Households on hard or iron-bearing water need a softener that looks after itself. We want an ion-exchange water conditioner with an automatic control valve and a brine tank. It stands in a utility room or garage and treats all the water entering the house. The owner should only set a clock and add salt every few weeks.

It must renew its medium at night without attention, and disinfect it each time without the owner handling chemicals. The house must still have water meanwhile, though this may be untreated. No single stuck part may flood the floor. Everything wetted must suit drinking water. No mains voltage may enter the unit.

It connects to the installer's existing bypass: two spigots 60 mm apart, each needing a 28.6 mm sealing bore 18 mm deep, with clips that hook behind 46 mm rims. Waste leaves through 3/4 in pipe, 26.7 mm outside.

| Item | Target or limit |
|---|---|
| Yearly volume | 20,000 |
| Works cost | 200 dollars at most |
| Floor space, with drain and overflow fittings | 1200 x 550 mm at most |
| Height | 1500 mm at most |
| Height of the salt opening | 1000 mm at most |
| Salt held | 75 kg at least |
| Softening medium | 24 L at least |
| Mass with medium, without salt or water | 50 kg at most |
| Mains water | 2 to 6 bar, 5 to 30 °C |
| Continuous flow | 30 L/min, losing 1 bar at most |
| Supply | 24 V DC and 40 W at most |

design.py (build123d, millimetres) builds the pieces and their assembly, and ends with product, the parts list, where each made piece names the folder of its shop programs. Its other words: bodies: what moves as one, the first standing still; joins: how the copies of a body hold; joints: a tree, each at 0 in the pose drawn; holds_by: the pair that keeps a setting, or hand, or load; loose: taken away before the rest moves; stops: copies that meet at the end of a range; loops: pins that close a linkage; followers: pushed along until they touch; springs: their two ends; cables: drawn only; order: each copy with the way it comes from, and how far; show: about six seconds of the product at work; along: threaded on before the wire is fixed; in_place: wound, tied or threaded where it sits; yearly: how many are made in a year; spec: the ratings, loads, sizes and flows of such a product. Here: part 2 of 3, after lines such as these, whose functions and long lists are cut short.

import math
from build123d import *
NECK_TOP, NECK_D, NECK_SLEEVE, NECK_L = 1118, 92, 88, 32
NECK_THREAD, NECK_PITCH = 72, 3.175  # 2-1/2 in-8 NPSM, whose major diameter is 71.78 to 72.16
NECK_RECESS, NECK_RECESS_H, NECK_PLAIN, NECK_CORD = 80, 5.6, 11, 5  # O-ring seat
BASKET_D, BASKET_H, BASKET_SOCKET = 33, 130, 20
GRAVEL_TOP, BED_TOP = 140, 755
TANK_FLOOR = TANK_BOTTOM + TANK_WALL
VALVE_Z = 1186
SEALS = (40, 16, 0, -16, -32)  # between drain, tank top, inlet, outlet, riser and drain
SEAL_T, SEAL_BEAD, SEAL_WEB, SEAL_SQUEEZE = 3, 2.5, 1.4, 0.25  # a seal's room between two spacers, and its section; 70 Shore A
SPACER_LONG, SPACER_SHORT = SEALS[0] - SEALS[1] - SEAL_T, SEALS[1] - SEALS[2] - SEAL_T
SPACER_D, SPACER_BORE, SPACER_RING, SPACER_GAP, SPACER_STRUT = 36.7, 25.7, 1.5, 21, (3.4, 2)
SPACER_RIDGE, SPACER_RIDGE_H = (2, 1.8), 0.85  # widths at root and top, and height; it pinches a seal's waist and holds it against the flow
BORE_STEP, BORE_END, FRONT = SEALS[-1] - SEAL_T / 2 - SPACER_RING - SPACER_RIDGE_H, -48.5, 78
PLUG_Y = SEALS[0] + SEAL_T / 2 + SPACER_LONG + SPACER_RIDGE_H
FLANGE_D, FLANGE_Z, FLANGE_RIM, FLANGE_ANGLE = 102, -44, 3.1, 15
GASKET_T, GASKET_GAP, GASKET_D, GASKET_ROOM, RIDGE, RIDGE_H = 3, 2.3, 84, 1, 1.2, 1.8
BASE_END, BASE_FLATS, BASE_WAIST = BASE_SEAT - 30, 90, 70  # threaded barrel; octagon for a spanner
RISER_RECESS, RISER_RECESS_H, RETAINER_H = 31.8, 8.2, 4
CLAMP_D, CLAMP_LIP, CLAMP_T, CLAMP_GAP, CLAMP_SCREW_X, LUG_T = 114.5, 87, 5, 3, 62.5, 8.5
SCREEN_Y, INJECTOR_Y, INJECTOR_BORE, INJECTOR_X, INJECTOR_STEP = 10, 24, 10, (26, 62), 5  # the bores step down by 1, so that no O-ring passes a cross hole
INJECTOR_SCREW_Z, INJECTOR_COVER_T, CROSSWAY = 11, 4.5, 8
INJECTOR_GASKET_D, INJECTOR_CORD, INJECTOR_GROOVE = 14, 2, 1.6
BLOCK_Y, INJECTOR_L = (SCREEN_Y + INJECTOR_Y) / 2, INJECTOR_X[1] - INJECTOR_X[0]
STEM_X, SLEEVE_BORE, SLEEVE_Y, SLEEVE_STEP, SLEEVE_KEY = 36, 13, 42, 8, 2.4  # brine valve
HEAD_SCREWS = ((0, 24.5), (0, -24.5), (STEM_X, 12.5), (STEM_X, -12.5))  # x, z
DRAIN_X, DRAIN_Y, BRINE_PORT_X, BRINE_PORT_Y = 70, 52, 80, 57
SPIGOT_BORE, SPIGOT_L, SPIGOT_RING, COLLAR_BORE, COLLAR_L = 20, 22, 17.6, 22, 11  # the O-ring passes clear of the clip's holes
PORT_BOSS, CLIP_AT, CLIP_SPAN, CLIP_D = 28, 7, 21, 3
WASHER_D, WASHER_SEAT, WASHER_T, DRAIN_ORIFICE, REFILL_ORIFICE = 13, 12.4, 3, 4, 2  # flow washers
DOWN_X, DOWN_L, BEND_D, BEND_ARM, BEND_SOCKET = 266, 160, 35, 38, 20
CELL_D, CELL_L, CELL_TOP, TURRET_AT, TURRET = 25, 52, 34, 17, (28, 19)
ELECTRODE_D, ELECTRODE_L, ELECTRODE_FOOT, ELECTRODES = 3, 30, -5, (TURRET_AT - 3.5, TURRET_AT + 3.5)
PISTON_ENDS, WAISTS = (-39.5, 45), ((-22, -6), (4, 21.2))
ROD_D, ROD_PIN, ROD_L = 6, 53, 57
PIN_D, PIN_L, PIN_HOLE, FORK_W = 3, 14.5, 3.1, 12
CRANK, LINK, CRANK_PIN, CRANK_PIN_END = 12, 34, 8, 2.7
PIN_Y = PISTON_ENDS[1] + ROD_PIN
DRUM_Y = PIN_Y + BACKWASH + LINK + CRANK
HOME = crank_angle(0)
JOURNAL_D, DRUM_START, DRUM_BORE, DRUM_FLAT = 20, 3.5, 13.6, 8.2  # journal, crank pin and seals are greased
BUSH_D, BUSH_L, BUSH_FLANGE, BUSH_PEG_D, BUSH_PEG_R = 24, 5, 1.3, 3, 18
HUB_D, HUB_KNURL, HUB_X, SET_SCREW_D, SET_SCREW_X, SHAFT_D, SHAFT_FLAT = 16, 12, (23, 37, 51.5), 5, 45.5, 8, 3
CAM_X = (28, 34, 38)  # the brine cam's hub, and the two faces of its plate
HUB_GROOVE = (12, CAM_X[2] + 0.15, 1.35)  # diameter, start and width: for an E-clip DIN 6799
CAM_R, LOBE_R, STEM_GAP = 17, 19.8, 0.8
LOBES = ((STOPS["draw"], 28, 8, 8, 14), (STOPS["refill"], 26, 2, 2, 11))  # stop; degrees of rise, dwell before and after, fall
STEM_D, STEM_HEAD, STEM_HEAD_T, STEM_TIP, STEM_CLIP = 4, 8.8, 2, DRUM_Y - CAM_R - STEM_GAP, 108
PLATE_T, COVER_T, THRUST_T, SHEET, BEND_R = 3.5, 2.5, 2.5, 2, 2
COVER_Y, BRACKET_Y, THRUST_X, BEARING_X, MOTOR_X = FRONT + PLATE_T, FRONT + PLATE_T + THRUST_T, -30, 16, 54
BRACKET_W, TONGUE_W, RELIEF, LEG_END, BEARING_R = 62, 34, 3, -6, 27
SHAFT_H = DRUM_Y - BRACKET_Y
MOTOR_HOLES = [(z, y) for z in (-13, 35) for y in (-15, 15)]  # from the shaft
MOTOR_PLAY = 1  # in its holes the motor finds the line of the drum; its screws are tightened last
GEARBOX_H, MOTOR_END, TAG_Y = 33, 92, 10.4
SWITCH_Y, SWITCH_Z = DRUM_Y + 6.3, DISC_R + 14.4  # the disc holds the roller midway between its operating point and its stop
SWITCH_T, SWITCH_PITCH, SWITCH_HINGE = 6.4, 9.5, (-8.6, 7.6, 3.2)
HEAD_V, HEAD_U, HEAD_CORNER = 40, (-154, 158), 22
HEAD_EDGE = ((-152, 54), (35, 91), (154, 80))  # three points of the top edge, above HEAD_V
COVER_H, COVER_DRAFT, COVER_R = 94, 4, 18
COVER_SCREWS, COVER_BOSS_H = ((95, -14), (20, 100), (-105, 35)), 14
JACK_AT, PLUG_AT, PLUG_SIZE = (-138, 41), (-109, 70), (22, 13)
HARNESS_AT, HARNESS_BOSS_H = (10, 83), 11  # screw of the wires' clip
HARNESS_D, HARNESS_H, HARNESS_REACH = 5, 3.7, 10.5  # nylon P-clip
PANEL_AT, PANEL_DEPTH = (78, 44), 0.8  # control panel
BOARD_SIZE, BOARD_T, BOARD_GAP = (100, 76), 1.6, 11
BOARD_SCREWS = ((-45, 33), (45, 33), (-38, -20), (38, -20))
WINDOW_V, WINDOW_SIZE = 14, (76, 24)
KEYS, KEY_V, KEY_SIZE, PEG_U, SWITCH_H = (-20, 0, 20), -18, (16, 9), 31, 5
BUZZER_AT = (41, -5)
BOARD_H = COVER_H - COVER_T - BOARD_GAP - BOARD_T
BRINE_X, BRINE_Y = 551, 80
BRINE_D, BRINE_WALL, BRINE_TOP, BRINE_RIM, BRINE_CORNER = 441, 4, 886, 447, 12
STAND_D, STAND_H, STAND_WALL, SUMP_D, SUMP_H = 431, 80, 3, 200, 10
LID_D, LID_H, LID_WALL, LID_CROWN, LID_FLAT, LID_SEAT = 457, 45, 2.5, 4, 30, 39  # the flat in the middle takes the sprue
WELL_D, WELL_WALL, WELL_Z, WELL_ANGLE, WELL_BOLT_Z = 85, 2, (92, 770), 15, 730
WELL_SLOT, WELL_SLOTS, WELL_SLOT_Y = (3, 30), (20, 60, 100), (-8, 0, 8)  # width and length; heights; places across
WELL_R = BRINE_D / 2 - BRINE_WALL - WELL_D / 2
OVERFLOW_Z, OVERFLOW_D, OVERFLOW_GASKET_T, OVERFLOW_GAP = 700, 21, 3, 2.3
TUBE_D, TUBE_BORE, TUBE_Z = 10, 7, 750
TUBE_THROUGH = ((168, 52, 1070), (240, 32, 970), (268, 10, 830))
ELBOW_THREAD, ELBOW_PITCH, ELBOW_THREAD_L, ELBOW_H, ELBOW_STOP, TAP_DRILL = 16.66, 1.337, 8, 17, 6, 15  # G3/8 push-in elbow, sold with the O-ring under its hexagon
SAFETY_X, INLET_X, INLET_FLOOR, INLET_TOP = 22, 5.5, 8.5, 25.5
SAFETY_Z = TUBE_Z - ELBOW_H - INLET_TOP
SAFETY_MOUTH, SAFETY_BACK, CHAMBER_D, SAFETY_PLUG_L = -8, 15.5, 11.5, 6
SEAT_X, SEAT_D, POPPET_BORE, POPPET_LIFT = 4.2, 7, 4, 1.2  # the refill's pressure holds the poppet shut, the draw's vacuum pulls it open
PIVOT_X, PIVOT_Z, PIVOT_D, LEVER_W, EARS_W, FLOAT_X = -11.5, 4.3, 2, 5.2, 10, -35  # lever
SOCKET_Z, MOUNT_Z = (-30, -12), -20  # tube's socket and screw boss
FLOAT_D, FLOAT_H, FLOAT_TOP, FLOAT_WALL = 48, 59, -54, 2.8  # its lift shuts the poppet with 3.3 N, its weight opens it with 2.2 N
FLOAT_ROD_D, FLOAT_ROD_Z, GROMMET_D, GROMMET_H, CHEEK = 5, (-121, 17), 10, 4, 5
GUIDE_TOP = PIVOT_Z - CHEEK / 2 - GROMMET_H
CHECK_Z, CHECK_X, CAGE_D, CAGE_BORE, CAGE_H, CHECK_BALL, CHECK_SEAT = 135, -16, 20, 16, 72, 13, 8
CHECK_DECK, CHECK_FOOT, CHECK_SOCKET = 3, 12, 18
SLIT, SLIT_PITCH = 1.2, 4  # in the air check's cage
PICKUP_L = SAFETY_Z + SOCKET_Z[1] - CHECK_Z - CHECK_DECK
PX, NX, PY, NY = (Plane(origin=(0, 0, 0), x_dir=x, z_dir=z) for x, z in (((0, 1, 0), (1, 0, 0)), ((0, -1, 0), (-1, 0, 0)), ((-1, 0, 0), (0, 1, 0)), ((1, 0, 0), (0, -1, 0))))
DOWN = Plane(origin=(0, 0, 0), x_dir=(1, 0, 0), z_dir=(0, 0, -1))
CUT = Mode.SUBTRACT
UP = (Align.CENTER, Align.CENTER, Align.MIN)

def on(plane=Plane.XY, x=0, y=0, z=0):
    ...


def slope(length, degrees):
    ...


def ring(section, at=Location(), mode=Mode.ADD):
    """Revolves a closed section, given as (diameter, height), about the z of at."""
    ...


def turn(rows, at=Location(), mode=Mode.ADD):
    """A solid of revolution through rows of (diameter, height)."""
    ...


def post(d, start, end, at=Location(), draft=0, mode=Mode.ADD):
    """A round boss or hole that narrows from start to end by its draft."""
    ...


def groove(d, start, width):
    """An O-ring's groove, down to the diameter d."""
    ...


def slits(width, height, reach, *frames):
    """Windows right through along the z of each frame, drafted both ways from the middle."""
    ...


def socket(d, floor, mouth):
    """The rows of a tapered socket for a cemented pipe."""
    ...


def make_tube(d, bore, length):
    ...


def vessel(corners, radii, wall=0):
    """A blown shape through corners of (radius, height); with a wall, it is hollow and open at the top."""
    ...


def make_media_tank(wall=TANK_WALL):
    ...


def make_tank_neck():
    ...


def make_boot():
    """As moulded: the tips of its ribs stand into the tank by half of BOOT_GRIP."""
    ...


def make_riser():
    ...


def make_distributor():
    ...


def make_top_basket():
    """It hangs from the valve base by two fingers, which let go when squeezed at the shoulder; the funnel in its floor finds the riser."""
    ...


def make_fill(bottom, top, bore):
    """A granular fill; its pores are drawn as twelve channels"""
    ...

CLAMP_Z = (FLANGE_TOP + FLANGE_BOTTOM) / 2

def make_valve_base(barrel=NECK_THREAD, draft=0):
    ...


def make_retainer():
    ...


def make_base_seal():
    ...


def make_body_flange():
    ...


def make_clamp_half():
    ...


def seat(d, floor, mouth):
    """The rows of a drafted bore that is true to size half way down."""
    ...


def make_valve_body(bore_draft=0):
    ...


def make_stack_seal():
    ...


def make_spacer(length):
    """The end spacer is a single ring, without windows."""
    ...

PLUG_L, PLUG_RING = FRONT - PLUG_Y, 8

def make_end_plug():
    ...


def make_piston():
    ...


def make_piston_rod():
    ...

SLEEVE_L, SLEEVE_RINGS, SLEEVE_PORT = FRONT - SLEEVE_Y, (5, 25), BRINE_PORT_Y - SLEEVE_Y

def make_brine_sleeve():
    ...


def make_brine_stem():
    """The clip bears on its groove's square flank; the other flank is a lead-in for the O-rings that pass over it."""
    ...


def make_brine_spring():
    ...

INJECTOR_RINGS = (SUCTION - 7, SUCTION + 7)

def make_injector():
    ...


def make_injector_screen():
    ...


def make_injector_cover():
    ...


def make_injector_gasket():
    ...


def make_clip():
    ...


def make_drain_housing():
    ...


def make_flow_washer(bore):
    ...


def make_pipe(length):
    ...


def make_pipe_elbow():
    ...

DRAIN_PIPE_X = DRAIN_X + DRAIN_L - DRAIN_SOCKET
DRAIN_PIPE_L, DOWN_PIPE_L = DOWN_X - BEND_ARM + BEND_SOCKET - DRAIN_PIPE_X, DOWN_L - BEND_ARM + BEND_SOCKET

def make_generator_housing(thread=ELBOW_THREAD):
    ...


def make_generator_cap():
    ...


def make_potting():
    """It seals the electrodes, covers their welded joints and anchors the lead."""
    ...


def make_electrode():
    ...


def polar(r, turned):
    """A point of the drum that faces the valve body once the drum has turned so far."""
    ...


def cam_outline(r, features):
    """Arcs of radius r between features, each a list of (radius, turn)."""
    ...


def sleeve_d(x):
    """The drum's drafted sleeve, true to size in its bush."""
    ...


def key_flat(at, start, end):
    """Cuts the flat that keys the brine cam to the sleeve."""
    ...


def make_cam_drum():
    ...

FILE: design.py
def make_brine_cam():
    start, near, far = CAM_X
    lobes = [[(CAM_R, a - before - rise), (LOBE_R, a - before), (LOBE_R, a + after), (CAM_R, a + after + fall)] for a, rise, before, after, fall in LOBES]
    with BuildPart() as bore:
        post(sleeve_d(start) + 0.25, start, far, draft=0.55)
        key_flat(DRUM_FLAT + 0.1, start, far)
    with BuildPart() as cam:
        with BuildSketch(Plane.XY.offset(near)):
            add(cam_outline(CAM_R, lobes))
        extrude(amount=far - near)
        post(JOURNAL_D + 4.5, near, start, draft=0.6)
        add(bore.part, mode=CUT)
    return cam.part

def make_drum_bush():
    """Its flange lies between disc and wall; a peg keeps it from turning."""
    with BuildPart() as bush:
        with BuildSketch():
            Circle(BUSH_D / 2 + 3)
            with Locations((BUSH_PEG_R / 2, 0)):
                SlotCenterToCenter(BUSH_PEG_R, BUSH_PEG_D + 4)
        extrude(amount=-BUSH_FLANGE)
        turn([(BUSH_D, 0), (BUSH_D, SHEET + 0.5), (BUSH_D - 0.8, BUSH_L)])
        post(BUSH_PEG_D, 0, SHEET + 0.5, Pos(BUSH_PEG_R, 0))
        turn([(JOURNAL_D + 1.2, -BUSH_FLANGE), (JOURNAL_D + 0.25, 0), (JOURNAL_D + 0.15, BUSH_L)], mode=CUT)
    return bush.part


def make_drive_hub():
    """Knurled into the drum; its set screw bears on the flat of the motor's shaft."""
    nose, shoulder, end = HUB_X
    with BuildPart() as hub:
        turn([(HUB_KNURL - 1, nose), (HUB_KNURL, nose + 1), (HUB_KNURL, shoulder), (HUB_D, shoulder), (HUB_D, end - 0.5), (HUB_D - 1, end)])
        groove(*HUB_GROOVE)
        post(SHAFT_D, nose, end, mode=CUT)
        post(SET_SCREW_D, 0, HUB_D, on(NY, z=SET_SCREW_X), mode=CUT)
    return hub.part


def make_link():
    with BuildPart() as link:
        with BuildSketch():
            Circle(7)
            with Locations((LINK / 2, 0)):
                Rectangle(LINK, 7)
        extrude(amount=2.2, both=True)
        with BuildSketch():  # fork
            with Locations((LINK, 0)):
                Circle(4)
                Rectangle(9.5, 8, align=(Align.MAX, Align.CENTER))
        extrude(amount=FORK_W / 2, both=True)
        with Locations((LINK, 0)):
            Box(12, 10, ROD_D + 0.4, mode=CUT)
            Hole(PIN_HOLE / 2 + 0.05)
        Hole(CRANK_PIN / 2 + 0.1)
    return link.part


# The bracket: X along its bends, Y along the drum, Z up from the back plate. Outlines are halves, as (X, Y or Z, corner radius).
BRACKET_BASE = [(BRACKET_W / 2, LEG_END, 4), (TONGUE_W / 2 + RELIEF, LEG_END, 4), (TONGUE_W / 2 + RELIEF, BEARING_X + 7, 1.4), (TONGUE_W / 2, BEARING_X + 7, 1.4)]
BEARING_WALL = [(TONGUE_W / 2, SHAFT_H - 21, 3), (BEARING_R, SHAFT_H - 11, 10), (BEARING_R, SHAFT_H + BEARING_R, 25)]
SWITCH_SIDE = [BEARING_WALL[0], (SWITCH_Z + 5.6, SHAFT_H - 8, 6), (SWITCH_Z + 5.6, SHAFT_H + 18, 6), (10, SHAFT_H + BEARING_R, 20)]  # that wall's upper half
MOTOR_WALL = [(BRACKET_W / 2, SHAFT_H + 22, 4)]
MOTOR_SIDE = [(BRACKET_W / 2, SHAFT_H - 32, 4), (42, SHAFT_H - 22, 4), (42, SHAFT_H + 22, 4)]  # that wall's upper half
BASE_HOLES = [(z, x, 3.8) for x, z in HEAD_SCREWS] + [(0, STEM_X, STEM_D + 0.5)]
THRUST_R, THRUST_HOLES = 6, BASE_HOLES + [(0, 0, ROD_D + 1)]
BEARING_HOLES = [(0, SHAFT_H, BUSH_D + 0.1), (0, SHAFT_H + BUSH_PEG_R, BUSH_PEG_D + 0.3)]
SWITCH_HOLES = [(SWITCH_Z, SWITCH_Y - BRACKET_Y + side * SWITCH_PITCH / 2, 2) for side in (-1, 1)]
MOTOR_WALL_HOLES = [(0, SHAFT_H, 15)] + [(z, SHAFT_H + y, 4 + MOTOR_PLAY) for z, y in MOTOR_HOLES]


def sheet_face(half, holes, other=None):
    corners = half + [(-x, y, r) for x, y, r in (other or half)[::-1]]
    with BuildSketch() as face:
        Polygon(*(c[:2] for c in corners), align=None)
        for x, y, r in corners:
            if r:
                fillet(face.vertices().sort_by_distance((x, y, 0))[0], r)
        for x, y, d in holes:
            with Locations((x, y)):
                Circle(d / 2, mode=CUT)
    return face.sketch


def make_drive_bracket():
    outer = BEND_R + SHEET
    with BuildPart() as bracket:
        with BuildSketch():
            add(sheet_face([(BRACKET_W / 2, MOTOR_X - outer, 0), *BRACKET_BASE, (TONGUE_W / 2, BEARING_X + outer, 0)], BASE_HOLES))
        extrude(amount=SHEET)
        for y, way, wall, other, holes in ((BEARING_X, 1, SWITCH_SIDE, BEARING_WALL, BEARING_HOLES + SWITCH_HOLES), (MOTOR_X, -1, MOTOR_SIDE, MOTOR_WALL, MOTOR_WALL_HOLES)):
            foot = (wall[0][0], outer, 0)
            with BuildSketch(Plane.XZ.offset(-y)):
                add(sheet_face([foot, *wall], holes, [foot, *other]))
            extrude(amount=SHEET, dir=(0, way, 0))
            with BuildSketch(Plane.YZ):  # the bend
                with Locations((y + way * outer, outer)):
                    Circle(outer)
                    Circle(BEND_R, mode=CUT)
                with Locations((y + way * outer / 2, outer / 2)):
                    Rectangle(outer, outer, mode=Mode.INTERSECT)
            extrude(amount=wall[0][0], both=True)
    return bracket.part


def make_thrust_plate():
    """It backs the end plug and the brine sleeve against the water's pressure."""
    with BuildPart() as plate:
        with BuildSketch():
            add(sheet_face([(BRACKET_W / 2, x, THRUST_R) for x in (THRUST_X, MOTOR_X)], THRUST_HOLES))
        extrude(amount=THRUST_T)
    return plate.part


# ---- Power head
def head_outline(inset=0):
    top, bottom = ([(u, HEAD_V + side * v) for u, v in HEAD_EDGE] for side in (1, -1))
    with BuildSketch() as outline:
        Circle(2 * HEAD_U[1])
        for side in (top, bottom, (top[0], (HEAD_U[0], HEAD_V), bottom[0]), (top[2], (HEAD_U[1], HEAD_V), bottom[2])):
            arc = Edge.make_three_point_arc(*side)
            with Locations(Location(arc.arc_center, 45)):
                Circle(arc.radius - inset, mode=Mode.INTERSECT)
        fillet(outline.vertices(), HEAD_CORNER - inset)
    return outline.sketch


def make_back_plate():
    with BuildPart() as plate:
        with BuildSketch():
            add(head_outline())
        extrude(amount=PLATE_T)
        with BuildSketch(Plane.XY.offset(PLATE_T)):  # the lip inside the cover
            add(head_outline(COVER_T + 0.3))
        extrude(amount=5, taper=COVER_DRAFT)
        for z, inset in ((PLATE_T, COVER_T + 2.4), (PLATE_T + 5, COVER_T + 2.2)):
            with BuildSketch(Plane.XY.offset(z)):
                add(head_outline(inset))
        loft(mode=CUT)
        for at, height in [*((at, COVER_BOSS_H) for at in COVER_SCREWS), (HARNESS_AT, HARNESS_BOSS_H)]:
            post(7.4, PLATE_T, PLATE_T + height, Pos(*at), 0.6)
            post(2.8, PLATE_T, PLATE_T + height, Pos(*at), mode=CUT)
        with BuildSketch():
            with Locations(JACK_AT):
                Circle(6.1)
                Rectangle(13, 11.2, mode=Mode.INTERSECT)
            Circle(ROD_D / 2 + 0.25)
            with Locations((-STEM_X, 0)):
                Circle(STEM_D / 2 + 0.25)
            with Locations(*[(-x, z) for x, z in HEAD_SCREWS]):
                Circle(1.9)
            with Locations(PLUG_AT):
                RectangleRounded(PLUG_SIZE[0] - 3.8, PLUG_SIZE[1] - 3.8, 1)
        extrude(amount=PLATE_T, mode=CUT)
    return plate.part


def cover_shell(inset=0):
    with BuildPart() as shell:
        with BuildSketch():
            add(head_outline(inset))
        extrude(amount=COVER_H - inset, taper=COVER_DRAFT)
        fillet(shell.edges().group_by(Axis.Z)[-1], COVER_R - COVER_DRAFT - inset)
    return shell.part


def make_cover():
    inside, panel = COVER_H - COVER_T, Pos(*PANEL_AT)
    with BuildPart() as cover:
        add(cover_shell())
        add(cover_shell(COVER_T), mode=CUT)
        with BuildSketch(Plane(panel * Pos(Z=COVER_H))) as recess:
            with Locations((-40, 0)):
                Ellipse(110, 44)
                split(bisect_by=Plane.YZ.offset(-40), keep=Keep.BOTTOM)
                Rectangle(92, 88, align=(Align.MIN, Align.CENTER))
            fillet(recess.vertices().group_by(Axis.X)[-1], 14)
        extrude(amount=-PANEL_DEPTH, mode=CUT)
        for u, v in COVER_SCREWS:  # screw wells
            post(14, inside, COVER_BOSS_H, Pos(u, v), 0.8)
            post(10.2, COVER_H, COVER_BOSS_H + COVER_T, Pos(u, v), 0.8, CUT)
            post(3.8, COVER_BOSS_H, COVER_H, Pos(u, v), mode=CUT)
        for u, v in BOARD_SCREWS:
            post(6.2, inside, inside - BOARD_GAP, panel * Pos(u, v), 0.6)
            post(2.3, inside, inside - BOARD_GAP, panel * Pos(u, v), mode=CUT)
        for u in (-PEG_U, PEG_U):
            post(2.6, inside, inside - 3, panel * Pos(u, KEY_V))
        with BuildSketch(Plane(panel * Pos(Z=inside))):
            with Locations((0, WINDOW_V)):
                RectangleRounded(*WINDOW_SIZE, 4)
            with Locations(*[(u, KEY_V) for u in KEYS]):
                RectangleRounded(KEY_SIZE[0] + 0.6, KEY_SIZE[1] + 0.6, 3.3)
            with Locations(BUZZER_AT):
                with GridLocations(0, 3.5, 1, 3):
                    SlotOverall(9, 1.8)
        extrude(amount=COVER_T, mode=CUT)
    return cover.part


def make_window():
    with BuildPart() as window:
        with BuildSketch():
            RectangleRounded(WINDOW_SIZE[0] + 5, WINDOW_SIZE[1] + 5, 6.5)
        extrude(amount=-1.5)
        with BuildSketch():
            RectangleRounded(WINDOW_SIZE[0] - 0.2, WINDOW_SIZE[1] - 0.2, 3.9)
        extrude(amount=COVER_T - PANEL_DEPTH)
    return window.part


def make_keypad():
    with BuildPart() as keypad:
        with BuildSketch():
            RectangleRounded(2 * PEG_U + 6, KEY_SIZE[1] + 6, 3)
        extrude(amount=-1)
        with BuildSketch():
            with Locations(*[(u, 0) for u in KEYS]):
                RectangleRounded(*KEY_SIZE, 3)
        extrude(amount=COVER_T + 1, taper=2)
        fillet(keypad.edges().group_by(Axis.Z)[-1], 0.8)
        for u in KEYS:  # plungers over the board's switches
            post(6, -1, SWITCH_H + 0.45 - BOARD_GAP, Pos(u, 0), 5)
        with Locations((-PEG_U, 0), (PEG_U, 0)):
            Hole(1)
    return keypad.part


def make_board():
    with BuildPart() as board:
        with BuildSketch():
            Rectangle(*BOARD_SIZE)
            with Locations(*BOARD_SCREWS):
                Circle(1.6, mode=CUT)
        extrude(amount=BOARD_T)
    return board.part


# ---- Brine tank
WELL = Rot(Z=WELL_ANGLE) * Pos(-WELL_R, 0)

def make_brine_tank(wall=BRINE_WALL, top=BRINE_TOP):
    r, rim, sump = BRINE_D / 2, BRINE_RIM / 2, SUMP_D / 2
    corners = [(sump - SUMP_H, STAND_H - SUMP_H), (sump, STAND_H), (r, STAND_H), (r, BRINE_TOP - 34), (rim, BRINE_TOP - 24), (rim, top)]
    with BuildPart() as tank:
        add(vessel(corners, [8, 8, BRINE_CORNER, 8, 8], wall))
        if wall:
            for d, z in ((TUBE_D + 1, TUBE_Z), (5.5, WELL_BOLT_Z)):
                post(d, WELL_R, rim, Rot(Z=WELL_ANGLE) * on(NX, z=z), mode=CUT)
            post(OVERFLOW_D + 0.5, WELL_R, rim, on(PY, z=OVERFLOW_Z), mode=CUT)
    return tank.part


def make_brine_base():
    deck = STAND_H - STAND_WALL
    with BuildPart() as base:
        post(STAND_D, 0, STAND_H, draft=0.75)
        fillet(base.edges().sort_by(Axis.Z)[-1], 4)
        offset(amount=-STAND_WALL, openings=base.faces().sort_by(Axis.Z)[0])
        with BuildSketch(Plane.XY.offset(deck)):  # ribs to the floor
            with PolarLocations((STAND_D + SUMP_D) / 4, 12):
                Rectangle((STAND_D - SUMP_D) / 2 - 3.6, 3.2)
        extrude(amount=-deck, taper=0.55)
        post(SUMP_D + 13.6, STAND_H, 0, draft=0.55)
        post(SUMP_D + 8.6, 0, STAND_H, draft=0.55, mode=CUT)
    return base.part


def lid_shell(inset=0):
    with BuildPart() as shell:
        with BuildSketch(Plane.XZ) as section:
            with BuildLine():
                edge = (LID_D / 2 - slope(LID_H, 1) - inset, LID_H - inset)
                crown = (LID_FLAT / 2, LID_H + LID_CROWN - inset)
                Polyline(crown, (0, crown[1]), (0, 0), (LID_D / 2 - inset, 0), edge)
                TangentArc(crown, edge, tangent=(1, 0))
            make_face()
            fillet(section.vertices().sort_by_distance((*edge, 0))[0], 4 - inset)
        revolve(axis=Axis.Z)
    return shell.part


def make_lid():
    with BuildPart() as lid:
        add(lid_shell())
        add(lid_shell(LID_WALL), mode=CUT)
        ring([(BRINE_RIM - 7, LID_H - 1), (BRINE_RIM - 3, LID_H - 1), (BRINE_RIM - 3.4, LID_SEAT), (BRINE_RIM - 6.6, LID_SEAT)])  # lies on the tank's rim
    return lid.part


WELL_L = WELL_Z[1] - WELL_Z[0]


def make_brine_well():
    with BuildPart() as well:
        add(make_tube(WELL_D, WELL_D - 2 * WELL_WALL, WELL_L))
        with BuildSketch(PX):
            with Locations(*[(y, z + WELL_SLOT[1] / 2) for y in WELL_SLOT_Y for z in WELL_SLOTS]):
                SlotOverall(WELL_SLOT[1], WELL_SLOT[0], rotation=90)
        extrude(amount=WELL_D, mode=CUT)
        for axis, d, z in WELL_HOLES:
            post(d, 0, WELL_D, on(axis, z=z), mode=CUT)
    return well.part


WELL_HOLES = [(NX, TUBE_D + 1, TUBE_Z - WELL_Z[0]), (NX, 5.5, WELL_BOLT_Z - WELL_Z[0]), (PX, 3.8, SAFETY_Z + MOUNT_Z - WELL_Z[0])]


def make_well_cap():
    bore = WELL_D - 2 * WELL_WALL
    with BuildPart() as cap:
        turn([(bore - 1.5, -7), (bore - 0.7, -3), (bore - 0.6, 0), (WELL_D - 0.4, 0), (WELL_D - 0.5, 2)])
        post(bore - 4.5, -7, 0, draft=1, mode=CUT)
    return cap.part


# ---- Safety valve: the origin is where the poppet's axis crosses the pickup tube's
MOUNT_X = WELL_D / 2 - WELL_WALL - SAFETY_X - 0.2
SAFETY_CORES = {
    "+Z": [([(2.8, CHAMBER_D / 2 - 1), (3, INLET_FLOOR), (WASHER_SEAT, INLET_FLOOR), (WASHER_SEAT, INLET_FLOOR + WASHER_T),
             (TAP_DRILL, INLET_FLOOR + WASHER_T + 1.5), (TAP_DRILL, INLET_TOP)], on(x=INLET_X))],
    "-Z": [(socket(TUBE_D, SOCKET_Z[1], SOCKET_Z[0]), on()), ([(4.2, SOCKET_Z[1]), (4, -2)], on()),
           ([(FLOAT_ROD_D + 0.9, SOCKET_Z[0]), (FLOAT_ROD_D + 0.3, GUIDE_TOP)], on(x=FLOAT_X))],
    "+X": [([(POPPET_BORE - 0.6, -3.8), (SEAT_D - 1.4, -2.3), (SEAT_D - 0.2, -2.3), (SEAT_D, SEAT_X), (SEAT_D + 1.2, SEAT_X), (SEAT_D + 2.2, SEAT_X - 0.5),
             *seat(CHAMBER_D, SEAT_X - 0.5, SAFETY_BACK)], on(PX)), ([(2.8, MOUNT_X - 11.6), (2.8, MOUNT_X)], on(PX, z=MOUNT_Z))],
}


def make_safety_body(thread=ELBOW_THREAD, bore=POPPET_BORE):
    with BuildPart() as body:
        turn([(9, SAFETY_MOUTH), (9, -5), (12, -4), (12, 0), (16.5, 1.5), (16.5, SAFETY_BACK)], on(PX))
        turn([(10, 4), (18, 6.5), (23, 11), (23, INLET_TOP)], on(x=INLET_X))
        turn([(15.5, SOCKET_Z[0]), (15.5, SOCKET_Z[1] + 1.5), (9.5, SOCKET_Z[1] + 3), (9.5, 0)])
        post(7.5, 0, MOUNT_X, on(PX, z=MOUNT_Z))
        post(FLOAT_ROD_D + 4.5, SOCKET_Z[0], GUIDE_TOP, on(x=FLOAT_X))  # guide of the float's rod
        with BuildSketch(Plane.XZ):
            with Locations((FLOAT_X / 2, SOCKET_Z[0] + 8)):
                Rectangle(-FLOAT_X, 16)
        extrude(amount=2, both=True)
        with BuildSketch(Plane.XZ):  # ears for the lever
            with Locations((PIVOT_X / 2 - 2, PIVOT_Z)):
                SlotCenterToCenter(-PIVOT_X - 4, 5.6)
        extrude(amount=EARS_W / 2, both=True, taper=1)
        with Locations((SAFETY_MOUTH - 5, 0, PIVOT_Z)):
            Box(10, LEVER_W + 0.4, 10, mode=CUT)
        post(PIVOT_D - 0.02, -6, 6, on(PY, PIVOT_X, 0, PIVOT_Z), mode=CUT)
        for cores in SAFETY_CORES.values():
            for rows, axis in cores:
                turn(rows, axis, CUT)
        post(bore, SAFETY_MOUTH, 0, on(PX), mode=CUT)
        post(thread, INLET_TOP - ELBOW_THREAD_L - 2.2, INLET_TOP, on(x=INLET_X), mode=CUT)
    return body.part


def make_safety_plug():
    with BuildPart() as plug:
        turn([(CHAMBER_D - 0.1, -SAFETY_PLUG_L), (CHAMBER_D + 0.04, 0), (15.5, 0), (15.4, 1.8)])
        post(CHAMBER_D - 4, 1.8, 2 - SAFETY_PLUG_L, draft=2, mode=CUT)
    return plug.part


PAD_D, PAD_T, PAD_X, PAD_BARB = 9.5, 2, SEAT_X + POPPET_LIFT, 5.2
POPPET_D, POPPET_RING, NECK, TIP_D = POPPET_BORE - 0.08, -4.7, 2, 2.8
POPPET_ROWS = [(POPPET_D - 0.6, PIVOT_X - 3.5), (POPPET_D, PIVOT_X - 3.2), (POPPET_D, PAD_X - 2), (PAD_BARB, PAD_X - 0.6), (PAD_BARB, PAD_X), (POPPET_D, PAD_X),
               (POPPET_D, PAD_X + PAD_T), (PAD_D, PAD_X + PAD_T), (PAD_D, PAD_X + PAD_T + 1.5)]
POPPET_GROOVES = ((NECK, PIVOT_X - 1.5, 3), (2.35, POPPET_RING - 0.75, 1.5))  # diameter, start and width: for the lever's tip, and for the O-ring


def make_poppet():
    with BuildPart() as poppet:
        turn(POPPET_ROWS)
        for sizes in POPPET_GROOVES:
            groove(*sizes)
    return poppet.part


def make_seat_pad():
    return make_tube(PAD_D, POPPET_D - 0.5, PAD_T)


def make_float_lever():
    arm = FLOAT_X - PIVOT_X
    with BuildPart() as lever:
        with BuildSketch():
            with Locations((0, -PIVOT_Z)):
                Circle(TIP_D / 2)
            Polygon((-1.7, 0), (-0.9, -PIVOT_Z * 0.7), (0.9, -PIVOT_Z * 0.7), (1.7, 0), align=None)
            Rectangle(1.8, PIVOT_Z, align=(Align.CENTER, Align.MAX))
            Circle(2.1)
            Rectangle(-arm, 3, align=(Align.MAX, Align.CENTER))
        extrude(amount=LEVER_W / 2, both=True)
        with Locations((0, -PIVOT_Z)):  # the tip straddles the poppet's neck
            Box(6, POPPET_BORE + 0.3, NECK + 0.3, mode=CUT)
        with BuildSketch():  # the fork's cheeks lie between two grommets
            with Locations((arm, 0)):
                Circle(CHEEK / 2)
                Rectangle(8, 3, align=(Align.MIN, Align.CENTER))
        extrude(amount=4.8, both=True)
        with Locations((arm, 0)):
            Box(9, 6, FLOAT_ROD_D + 0.6, mode=CUT)
        Hole(PIVOT_D / 2 + 0.15)
    return lever.part


def make_float_rod():
    with BuildPart() as rod:
        post(FLOAT_ROD_D, *FLOAT_ROD_Z)
    return rod.part


def make_grommet():
    return make_tube(GROMMET_D, FLOAT_ROD_D - 0.6, GROMMET_H)


def make_float():
    with BuildPart() as shell:
        post(FLOAT_D, FLOAT_WALL, FLOAT_H, draft=1)
        fillet(shell.edges().sort_by(Axis.Z)[-1], 6)
        offset(amount=-FLOAT_WALL, openings=shell.faces().sort_by(Axis.Z)[0])
        post(FLOAT_ROD_D + 5.5, FLOAT_H, FLOAT_WALL, draft=0.55)
        post(FLOAT_ROD_D + 1.5, FLOAT_H, FLOAT_WALL, draft=0.55, mode=CUT)
    return shell.part


def make_float_cap():
    with BuildPart() as cap:
        post(FLOAT_D, 0, FLOAT_WALL)
        inside = FLOAT_D - 2 * FLOAT_WALL - 0.2
        ring([(inside, FLOAT_WALL), (inside - 0.2, FLOAT_WALL + 3), (inside - 3, FLOAT_WALL + 3), (inside - 3.2, FLOAT_WALL)])
        Hole(FLOAT_ROD_D / 2 + 0.2)
    return cap.part


# ---- Air check: the origin is under the pickup tube, on the deck's underside
CHECK_CORES = {
    "+Z": [([(CHECK_SEAT, CHECK_DECK - 1), (CHECK_SEAT + 2, CHECK_DECK), (CAGE_BORE - 1.4, CHECK_DECK), (CAGE_BORE, CAGE_H)], on(x=CHECK_X)),
           (socket(TUBE_D, CHECK_DECK, CHECK_SOCKET), on())],
    "-Z": [([(CHECK_SEAT, 0), (CHECK_SEAT, CHECK_DECK - 1)], on(x=CHECK_X)), ([(TUBE_BORE, 0), (TUBE_BORE, CHECK_DECK)], on())],
}
BALL_Z = CHECK_DECK - 1 - CHECK_SEAT / 2 + CHECK_BALL / 2 * math.sqrt(2)  # on its 90 degree seat
BALL_RISE = CAGE_H - BALL_Z - CHECK_BALL / 2


def make_pickup_tube():
    return make_tube(TUBE_D, TUBE_BORE, PICKUP_L)


def check_outline(inset=0):
    with BuildSketch() as outline:
        with Locations((CHECK_X / 2 - 1, 0)):
            SlotCenterToCenter(-CHECK_X - 2, CAGE_D - 2 * inset)
    return outline.sketch


def make_air_check():
    with BuildPart() as check:
        with BuildSketch():
            add(check_outline())
        extrude(amount=CHECK_DECK - 1)
        post(CAGE_D, 0, CAGE_H, on(x=CHECK_X))
        post(15, 0, CHECK_SOCKET)
        for cores in CHECK_CORES.values():
            for rows, axis in cores:
                turn(rows, axis, CUT)
        slits(9, SLIT, CAGE_D / 2, *[on(PY, CHECK_X, 0, 16 + k * SLIT_PITCH) for k in range(11)])
    return check.part


def make_check_foot():
    with BuildPart() as foot:
        with BuildSketch():
            add(check_outline())
        extrude(amount=-CHECK_FOOT, taper=1)
        with BuildSketch():
            add(check_outline(2.5))
        extrude(amount=2.5 - CHECK_FOOT, taper=1, mode=CUT)
    return foot.part


def make_check_cap():
    with BuildPart() as cap:
        turn([(CAGE_BORE - 0.3, -3), (CAGE_BORE - 0.1, 0), (CAGE_D, 0), (CAGE_D - 0.05, 1.5), (CAGE_D - 2, 2.5)])
        post(CAGE_BORE - 1.9 - 0.3, -3, 0, draft=1, mode=CUT)
    return cap.part


# ---- Bought parts
def make_screw(d, length, head, height, point=0):
    with BuildPart() as screw:
        tip = [(0.2 * d, -length), (d, point - length)] if point else [(0.76 * d, -length), (d, 0.12 * d - length)]
        turn([*tip, (d, 0), (head, 0), (head, 0.45 * height), (0.62 * head, height)])
        with Locations((0, 0, height)):
            Box(0.55 * head, 0.2 * d, height, mode=CUT)
            Box(0.2 * d, 0.55 * head, height, mode=CUT)
    return screw.part


def make_nut(d, flats, height):
    with BuildPart() as nut:
        with BuildSketch():
            RegularPolygon(flats / 2, 6, major_radius=False)
            Circle(d / 2, mode=CUT)
        extrude(amount=height)
    return nut.part


def make_o_ring(bore, cord):
    with BuildPart() as seal:
        Torus((bore + cord) / 2, cord / 2)
    return seal.part


def make_lock_nut():
    with BuildPart() as nut:
        add(make_nut(5, 8, 4.7))
        ring([(5, 4.7), (7.5, 4.7), (6.4, 6.2), (5, 6.2)])
    return nut.part


def make_set_screw():
    with BuildPart() as screw:
        turn([(3.8, -5), (SET_SCREW_D, -4.4), (SET_SCREW_D, 0)])
        with BuildSketch():
            RegularPolygon(1.25, 6, major_radius=False)
        extrude(amount=-2, mode=CUT)
    return screw.part


def make_motor_screw():
    with BuildPart() as screw:
        with BuildSketch():
            RegularPolygon(3.5, 6, major_radius=False)
        extrude(amount=2.8)
        turn([(3.1, -8), (4, -7.5), (4, 0)])
    return screw.part


def make_clevis_pin():
    with BuildPart() as pin:
        turn([(4.4, -1), (5, -0.7), (5, 0), (PIN_D, 0), (PIN_D, PIN_L - 0.5), (PIN_D - 0.6, PIN_L)])
        groove(2.3, FORK_W + 0.2, 0.65)
    return pin.part


def make_grooved_pin():
    with BuildPart() as pin:
        turn([(1.5, -EARS_W), (PIVOT_D, 0.6 - EARS_W), (PIVOT_D, 0), (3.5, 0), (2.8, 0.8), (1.2, 1.2)])
    return pin.part


def make_p_clip():
    """Its cable runs along y above x = 0."""
    band, bend, end = 1.2, 1.6, HARNESS_REACH + 5
    r, upper = (HARNESS_D + band) / 2, 1.5 * band + 0.2
    fall = math.degrees(math.asin((HARNESS_H - upper - bend) / (r + bend)))
    heel = (r + bend) * math.cos(math.radians(fall))
    with BuildPart() as clip:
        with BuildLine(Plane.XZ) as path:
            Line((end, band / 2), (0, band / 2))
            CenterArc((0, HARNESS_H), r, -90, -270 - fall)
            CenterArc((heel, upper + bend), bend, 180 - fall, 90 + fall)
            Line((heel, upper), (end, upper))
        with BuildSketch(Plane(on(NX, end, 0, band / 2))):
            Rectangle(10, band)
        sweep(path=path.line)
        post(4.4, 0, 5, Pos(HARNESS_REACH, 0), mode=CUT)
        fillet(clip.edges().filter_by(Axis.Z).group_by(Axis.X)[-1], 4)
    return clip.part


def make_e_clip(d, outside, thickness):
    with BuildPart() as clip:
        add(make_tube(outside, d, thickness))
        with Locations((outside / 2, 0)):
            Box(outside, 0.85 * d, 4 * thickness, mode=CUT)
    return clip.part


def make_ball():
    with BuildPart() as ball:
        Sphere(CHECK_BALL / 2)
    return ball.part


def make_gearbox():
    """Worm gear motor 58 x 40: its face on z = 0, its can toward -x."""
    with BuildPart() as gearbox:
        with BuildSketch():
            with Locations((-11, 0)):
                RectangleRounded(58, 40, 3)
        extrude(amount=-GEARBOX_H)
        post(13, 0, 1)
        post(SHAFT_D + 0.1, -GEARBOX_H, 1, mode=CUT)
        for z, y in MOTOR_HOLES:
            post(4, -6, 0, Pos(-z, y), mode=CUT)
    return gearbox.part


def make_motor():
    with BuildPart() as motor:
        turn([(31.5, 40), (31.5, MOTOR_END - 1.5), (28.5, MOTOR_END), (12.6, MOTOR_END), (12.6, MOTOR_END + 2.4)], on(NX, z=-GEARBOX_H / 2))
    return motor.part


def make_motor_tags():
    with BuildPart() as tags:
        with Locations(*[(-MOTOR_END - 4, y, -GEARBOX_H / 2) for y in (-TAG_Y, TAG_Y)]):
            Box(8, 0.5, 2.8)
    return tags.part


def make_motor_shaft():
    with BuildPart() as shaft:
        turn([(SHAFT_D, -GEARBOX_H), (SHAFT_D, 14.6), (SHAFT_D - 0.8, 15)])
        with Locations((SHAFT_FLAT + 3, 0, 3)):
            Box(6, SHAFT_D, 13, align=UP, mode=CUT)
    return shaft.part


def make_switch_case():
    """Subminiature microswitch: it lies on z = 0, its lever toward +y."""
    with BuildPart() as case:
        with BuildSketch():
            with Locations((0, 2.2)):
                Rectangle(19.8, 10.2)
            with GridLocations(SWITCH_PITCH, 0, 2, 1):
                Circle(2.35 / 2, mode=CUT)
        extrude(amount=SWITCH_T)
        with Locations(SWITCH_HINGE):
            Cylinder(0.65, 3.8, mode=CUT)
        with Locations((-2.5, 5.9, 3.2)):
            Box(2.9, 2.8, 2.1, mode=CUT)
    return case.part


def make_switch_lever():
    with BuildPart() as lever:
        with Locations(Location(SWITCH_HINGE, (0, 0, 12.5))):
            Cylinder(0.6, 3.6)
            Box(16, 0.3, 3.6, align=(Align.MIN, Align.CENTER, Align.CENTER))
            with Locations((16, 2, 1.65), (16, 2, -1.65)):
                Box(2, 4.3, 0.3)
            with Locations((16, 3.4)):  # roller
                Cylinder(2.4, 3)
                Cylinder(0.6, 4)
        post(2, 6.3, 8.85, on(PY, -2.5, 0, 3.2))  # plunger
    return lever.part


def make_switch_terminals():
    with BuildPart() as tabs:
        with Locations(*[(x, -6.1, 3.2) for x in (-8, 0.8, 8)]):
            Box(0.5, 6.4, 3.2)
    return tabs.part


def make_jack():
    with BuildPart() as jack:
        post(12, -14, 0)
        Box(12, 11, 28, mode=Mode.INTERSECT)  # two flats keep it from turning
        turn([(13.8, 0), (13.8, 1.5), (12.8, 2)])
        post(6.3, -8, 2, mode=CUT)
    return jack.part


def make_jack_contacts():
    with BuildPart() as contacts:
        post(2.5, -8, 1)
        with Locations((0, 0, -16.25), (0, -4, -16.25), (0, 4, -16.25)):
            Box(2.2, 0.4, 4.5)
    return contacts.part


def make_jack_nut():
    with BuildPart() as nut:
        with BuildSketch(Plane.XY.offset(-2)):
            RegularPolygon(7, 6, major_radius=False, rotation=30)
            Circle(6, mode=CUT)
        extrude(amount=-4.3)
    return nut.part


def make_generator_plug():
    with BuildPart() as plug:
        with BuildSketch():
            RectangleRounded(*PLUG_SIZE, 2)
        extrude(amount=-12)
        with BuildSketch():
            RectangleRounded(PLUG_SIZE[0] - 4, PLUG_SIZE[1] - 4, 1)
        extrude(amount=10)
        for side in (-1, 1):  # latches snap out behind the back plate
            edge = side * (PLUG_SIZE[0] / 2 - 2)
            with BuildSketch(Plane.XZ):
                Polygon((edge, PLATE_T + 0.1), (edge + side * 0.7, PLATE_T + 0.1), (edge, PLATE_T + 3), align=None)
            extrude(amount=2.5, both=True)
            with Locations((edge - side * 1.4, 0, 4.8)):
                Box(1.2, PLUG_SIZE[1], 8.4, mode=CUT)
        with Locations((-3, 0, 10), (3, 0, 10)):
            Box(0.6, 2.8, 5, align=UP)
    return plug.part


def make_elbow_stud():
    with BuildPart() as stud:
        with BuildSketch():
            RegularPolygon(10, 6, major_radius=False)
        extrude(amount=6)
        turn([(ELBOW_THREAD - 1.6, -ELBOW_THREAD_L), (ELBOW_THREAD, 0.8 - ELBOW_THREAD_L), (ELBOW_THREAD, 0), (9, 0), (9, 10)])
        Hole(TUBE_BORE / 2)
    return stud.part


def make_elbow_body():
    with BuildPart() as body:
        post(17.9, 6, ELBOW_H)
        with Locations((0, 0, ELBOW_H)):
            Sphere(8.8)
        turn([(17.7, 0), (17.7, 24), (12, 24), (12, 25), (14, 25), (14, 27)], on(PX, z=ELBOW_H))
        turn([(9, 6), (9, 10), (TUBE_BORE, 10), (TUBE_BORE, ELBOW_H + 2)], mode=CUT)
        turn([(TUBE_BORE - 0.2, 0), (TUBE_BORE - 0.2, ELBOW_STOP), (TUBE_D, ELBOW_STOP), (TUBE_D, 27)], on(PX, z=ELBOW_H), CUT)
    return body.part


def make_overflow_elbow():
    with BuildPart() as elbow:
        turn([(OVERFLOW_D, -14), (OVERFLOW_D, 0), (32, 0), (32, 3), (19, 3), (19, 26), (15, 28)])
        turn([(16, 0), (16, 22), (17.5, 22), (15, 29), (17.5, 29), (15, 36)], on(NY, z=17))
        post(14, -14, 24, mode=CUT)
        post(12, 0, 36, on(NY, z=17), mode=CUT)
    return elbow.part


# ---- Places
VALVE, BRINE = Pos(Z=VALVE_Z), Pos(BRINE_X, BRINE_Y)
AXIS, STEM_AXIS = VALVE * on(PY), VALVE * on(PY, STEM_X)
INJECTOR, SCREEN, BLOCK = (VALVE * on(PX, x, y) for x, y in ((INJECTOR_X[0], INJECTOR_Y), (INJECTOR_X[0], SCREEN_Y), (INJECTOR_X[1], BLOCK_Y)))
DRAIN, CELL = VALVE * on(NX, -DRAIN_X, DRAIN_Y), VALVE * on(PX, BRINE_PORT_X, BRINE_PORT_Y)
PLATE, COVER = AXIS * Pos(Z=FRONT), AXIS * Pos(Z=COVER_Y)
PANEL = COVER * Pos(*PANEL_AT, COVER_H - COVER_T)
BOARD = COVER * Pos(*PANEL_AT, BOARD_H)
JACK = PLATE * Pos(*JACK_AT) * on(DOWN)
DRUM = VALVE * on(PX, y=DRUM_Y)
MOTOR = VALVE * on(NX, MOTOR_X, DRUM_Y) * Rot(Z=-90)

SWITCH = VALVE * on(PX, BEARING_X - SWITCH_T, SWITCH_Y, SWITCH_Z) * Rot(Z=180)
HARNESS = COVER * Pos(*HARNESS_AT, HARNESS_BOSS_H) * Rot(Z=90)
CRANK_Y, CRANK_Z = polar(CRANK, HOME)
LINK_AT = DRUM * Pos(CRANK_Y, CRANK_Z) * Rot(Z=180 + math.degrees(math.asin(CRANK_Z / LINK)))
LINK_PIN = VALVE * on(PX, -FORK_W / 2, PIN_Y)
CRANK_END = DRUM * Pos(CRANK_Y, CRANK_Z, -CRANK_PIN_END) * on(DOWN)
WELL_AT = BRINE * WELL
SAFETY, CHECK = WELL_AT * Pos(SAFETY_X, 0, SAFETY_Z), WELL_AT * Pos(SAFETY_X, 0, CHECK_Z)
ELBOWS = (CELL * Pos(Z=CELL_L) * Rot(Z=-90), SAFETY * Pos(INLET_X, 0, INLET_TOP) * Rot(Z=180))
OVERFLOW = BRINE * on(PY, 0, BRINE_D / 2 + OVERFLOW_GAP, OVERFLOW_Z)
WELL_BOLT = [WELL_AT * on(axis, x, 0, WELL_BOLT_Z) for axis, x in ((NX, -WELL_D / 2 - BRINE_WALL), (PX, WELL_WALL + 0.3 - WELL_D / 2))]  # outside, inside
GROMMETS = (PIVOT_Z + CHEEK / 2 + 0.1, GUIDE_TOP, FLOAT_TOP, FLOAT_TOP - FLOAT_H - GROMMET_H)


def point(frame, x=0, y=0, z=0):
    return tuple((frame * Pos(x, y, z)).position)


def way(frame, x=0, y=0, z=0):
    return tuple((frame * Pos(x, y, z)).position - frame.position)


def make_brine_tube():
    """Its origin is at the tank's foot."""
    (a, b), (c, d) = ([point(elbow, x, 0, ELBOW_H) for x in (ELBOW_STOP, straight)] for elbow, straight in zip(ELBOWS, (50, 80)))
    with BuildPart() as tube:
        with BuildLine() as path:
            Line(a, b)
            Spline(b, *TUBE_THROUGH, d, tangents=(way(ELBOWS[0], 1), way(ELBOWS[1], -1)))
            Line(d, c)
        with BuildSketch(Plane(a, z_dir=way(ELBOWS[0], 1))):
            Circle(TUBE_D / 2)
            Circle(TUBE_BORE / 2, mode=CUT)
        sweep(path=path.line)
    return tube.part


if __name__ == "__main__":
    seal, clamp, clip, electrode = make_stack_seal(), make_clamp_half(), make_clip(), make_electrode()
    long_spacer, short_spacer = make_spacer(SPACER_LONG), make_spacer(SPACER_SHORT)
    grommet, stud, elbow = make_grommet(), make_elbow_stud(), make_elbow_body()
    spigot_ring, wave_washer = make_o_ring(17, 2), make_tube(5, 2.2, 0.5)
    washer, small_washer, large_washer = make_tube(10, 5.3, 1), make_tube(9, 4.3, 0.8), make_tube(11, 3.7, 0.8)
    head_screw, cover_screw = make_screw(3.5, 19, 6.6, 2.9, 2.8), make_screw(3.5, 13, 6.6, 2.9, 2.8)
    injector_screw, board_screw = make_screw(2.9, 13, 5.5, 2.4, 2.3), make_screw(2.9, 9.5, 5.5, 2.4, 2.3)
    clamp_screw, motor_screw, switch_screw, nut = make_screw(5, 30, 9.5, 3.7), make_motor_screw(), make_screw(2, 10, 4, 1.6), make_lock_nut()
    lugs = [VALVE * on(axis, x, side * (CLAMP_GAP / 2 + LUG_T), CLAMP_Z) for axis, side in ((NY, -1), (PY, 1)) for x in (-CLAMP_SCREW_X, CLAMP_SCREW_X)]
    switch_holes = [SWITCH * on(DOWN, side * SWITCH_PITCH / 2) for side in (-1, 1)]
    assembly = Compound(children=[
        Location() * make_boot(),  # Boot-1
        Location() * make_media_tank(),  # Media tank-1
        Pos(Z=NECK_TOP) * make_tank_neck(),  # Tank neck-1
        Pos(Z=TANK_FLOOR) * make_distributor(),  # Distributor-1
        Pos(Z=TANK_FLOOR + BASKET_H - BASKET_SOCKET) * make_riser(),  # Riser-1
        Location() * make_fill(0, GRAVEL_TOP, BASKET_D + 10),  # Gravel-1
        Location() * make_fill(GRAVEL_TOP, BED_TOP, BASKET_D + 4),  # Zeolite-1
        VALVE * make_valve_base(),  # Valve base-1
        Pos(Z=NECK_TOP - NECK_RECESS_H / 2) * make_o_ring(NECK_THREAD - 1, NECK_CORD),  # Tank O-ring-1
        VALVE * Pos(Z=BASE_END + (RETAINER_H + RISER_RECESS_H) / 2) * make_o_ring(26.5, 3),  # Riser O-ring-1
        VALVE * Pos(Z=BASE_END) * make_retainer(),  # Retainer-1
        VALVE * Pos(Z=BASE_END) * make_top_basket(),  # Top basket-1
        VALVE * Pos(Z=FLANGE_Z - (GASKET_GAP + GASKET_T) / 2) * make_base_seal(),  # Base seal-1
        VALVE * make_body_flange(),  # Body flange-1
        VALVE * make_valve_body(),  # Valve body-1
        *[VALVE * Pos(Z=CLAMP_Z) * Rot(Z=a) * clamp for a in (0, 180)],  # Clamp half
        *[lug * washer for lug in lugs],  # Clamp washer
        *[lug * Pos(Z=1) * clamp_screw for lug in lugs[:2]],  # Clamp screw
        *[lug * Pos(Z=1) * nut for lug in lugs[2:]],  # Clamp nut
        *[AXIS * Pos(Z=y) * seal for y in SEALS],  # Stack seal
        *[AXIS * Pos(Z=y + SEAL_T / 2) * long_spacer for y in SEALS[:2]],  # Long spacer
        *[AXIS * Pos(Z=y + SEAL_T / 2) * short_spacer for y in SEALS[2:]],  # Short spacer
        AXIS * Pos(Z=BORE_STEP + SPACER_RIDGE_H) * make_spacer(SPACER_RING),  # End spacer-1
        AXIS * make_piston(),  # Piston-1
        AXIS * Pos(Z=PISTON_ENDS[1]) * make_piston_rod(),  # Piston rod-1
        AXIS * Pos(Z=PLUG_Y) * make_end_plug(),  # End plug-1
        AXIS * Pos(Z=PLUG_Y + PLUG_RING) * make_o_ring(33, 2.4),  # Plug O-ring-1
        AXIS * Pos(Z=FRONT - 1.3) * make_o_ring(ROD_D, 2),  # Rod O-ring-1
        STEM_AXIS * Pos(Z=SLEEVE_Y) * make_brine_sleeve(),  # Brine sleeve-1
        STEM_AXIS * Pos(Z=SLEEVE_Y + SLEEVE_RINGS[0]) * make_o_ring(9.5, 1.5),  # Inner sleeve O-ring-1
        STEM_AXIS * Pos(Z=SLEEVE_Y + SLEEVE_RINGS[1]) * make_o_ring(10.5, 1.5),  # Outer sleeve O-ring-1
        STEM_AXIS * Pos(Z=SLEEVE_Y) * make_brine_stem(),  # Brine stem-1
        STEM_AXIS * Pos(Z=SLEEVE_Y + 1) * make_o_ring(3, 2),  # Seat O-ring-1
        STEM_AXIS * Pos(Z=FRONT - 1) * make_o_ring(STEM_D, 1.5),  # Stem O-ring-1
        STEM_AXIS * Pos(Z=BRACKET_Y + SHEET) * make_brine_spring(),  # Brine spring-1
        STEM_AXIS * Pos(Z=STEM_CLIP - 0.75) * small_washer,  # Spring washer-1
        STEM_AXIS * Pos(Z=STEM_CLIP + 0.05) * make_e_clip(3.2, 7, 0.6),  # Stem clip-1
        INJECTOR * make_injector(),  # Injector-1
        INJECTOR * Pos(Z=INJECTOR_RINGS[0]) * make_o_ring(6.5, 1.5),  # Throat O-ring-1
        INJECTOR * Pos(Z=INJECTOR_RINGS[1]) * make_o_ring(7.5, 1.5),  # Nozzle O-ring-1
        SCREEN * make_injector_screen(),  # Injector screen-1
        BLOCK * Pos(Z=INJECTOR_GROOVE / 2) * make_injector_gasket(),  # Injector gasket-1
        BLOCK * make_injector_cover(),  # Injector cover-1
        *[BLOCK * Pos(0, z, INJECTOR_COVER_T) * injector_screw for z in (-INJECTOR_SCREW_Z, INJECTOR_SCREW_Z)],  # Injector screw
        DRAIN * make_drain_housing(),  # Drain housing-1
        DRAIN * Pos(Z=-SPIGOT_L) * make_flow_washer(DRAIN_ORIFICE),  # Drain flow washer-1
        *[port * Pos(Z=-SPIGOT_RING) * spigot_ring for port in (DRAIN, CELL)],  # Spigot O-ring
        *[port * Pos(Z=-CLIP_AT) * clip for port in (DRAIN, CELL)],  # Port clip
        VALVE * on(NX, -DRAIN_PIPE_X, DRAIN_Y) * make_pipe(DRAIN_PIPE_L),  # Drain pipe-1
        VALVE * Pos(-DOWN_X, DRAIN_Y) * make_pipe_elbow(),  # Drain elbow-1
        VALVE * Pos(-DOWN_X, DRAIN_Y, -DOWN_L) * make_pipe(DOWN_PIPE_L),  # Down pipe-1
        CELL * make_generator_housing(),  # Generator housing-1
        CELL * on(PY, 0, CELL_TOP, TURRET_AT) * make_generator_cap(),  # Generator cap-1
        *[CELL * on(PY, 0, ELECTRODE_FOOT, z) * electrode for z in ELECTRODES],  # Electrode
        CELL * make_potting(),  # Potting-1
        *[place * stud for place in ELBOWS],  # Elbow stud
        *[place * elbow for place in ELBOWS],  # Elbow body
        Location() * make_brine_tube(),  # Brine tube-1
        PLATE * make_back_plate(),  # Back plate-1
        VALVE * on(Plane.ZX, y=COVER_Y) * make_thrust_plate(),  # Thrust plate-1
        VALVE * on(Plane.ZX, y=BRACKET_Y) * make_drive_bracket(),  # Drive bracket-1
        *[VALVE * on(PY, x, BRACKET_Y + SHEET, z) * head_screw for x, z in HEAD_SCREWS],  # Head screw
        MOTOR * make_gearbox(),  # Gearbox-1
        MOTOR * make_motor(),  # Motor-1
        MOTOR * make_motor_tags(),  # Motor tags-1
        MOTOR * make_motor_shaft(),  # Motor shaft-1
        *[MOTOR * Pos(-z, y, SHEET) * small_washer for z, y in MOTOR_HOLES],  # Motor washer
        *[MOTOR * Pos(-z, y, SHEET + 0.8) * motor_screw for z, y in MOTOR_HOLES],  # Motor screw
        DRUM * Pos(Z=BEARING_X) * make_drum_bush(),  # Drum bush-1
        DRUM * make_cam_drum(),  # Cam drum-1
        DRUM * make_brine_cam(),  # Brine cam-1
        DRUM * Pos(Z=HUB_GROOVE[1] + 0.05) * Rot(Z=180) * make_e_clip(HUB_GROOVE[0], 23, 1.3),  # Cam clip-1
        DRUM * make_drive_hub(),  # Drive hub-1
        DRUM * on(NY, 0, -SHAFT_FLAT - 5, SET_SCREW_X) * make_set_screw(),  # Hub screw-1
        LINK_AT * make_link(),  # Link-1
        LINK_PIN * make_clevis_pin(),  # Link pin-1
        LINK_PIN * Pos(Z=FORK_W + 0.25) * Rot(Z=-90) * make_e_clip(2.3, 6, 0.6),  # Link clip-1
        CRANK_END * large_washer,  # Crank washer-1
        CRANK_END * Pos(Z=0.8) * cover_screw,  # Crank screw-1
        SWITCH * make_switch_case(),  # Microswitch-1
        SWITCH * make_switch_lever(),  # Switch lever-1
        SWITCH * make_switch_terminals(),  # Switch terminals-1
        *[hole * wave_washer for hole in switch_holes],  # Switch washer
        *[hole * Pos(Z=0.5) * switch_screw for hole in switch_holes],  # Switch screw
        JACK * make_jack(),  # Power socket-1
        JACK * make_jack_contacts(),  # Socket contacts-1
        JACK * Pos(Z=2 - PLATE_T) * make_jack_nut(),  # Socket nut-1
        PLATE * Pos(*PLUG_AT) * make_generator_plug(),  # Generator plug-1
        HARNESS * Pos(-HARNESS_REACH, 0) * make_p_clip(),  # Harness clip-1
        HARNESS * Pos(Z=2.6) * large_washer,  # Harness washer-1
        HARNESS * Pos(Z=3.4) * cover_screw,  # Harness screw-1
        COVER * make_cover(),  # Cover-1
        *[COVER * Pos(u, v, COVER_BOSS_H + COVER_T) * cover_screw for u, v in COVER_SCREWS],  # Cover screw
        PANEL * Pos(0, WINDOW_V) * make_window(),  # Window-1
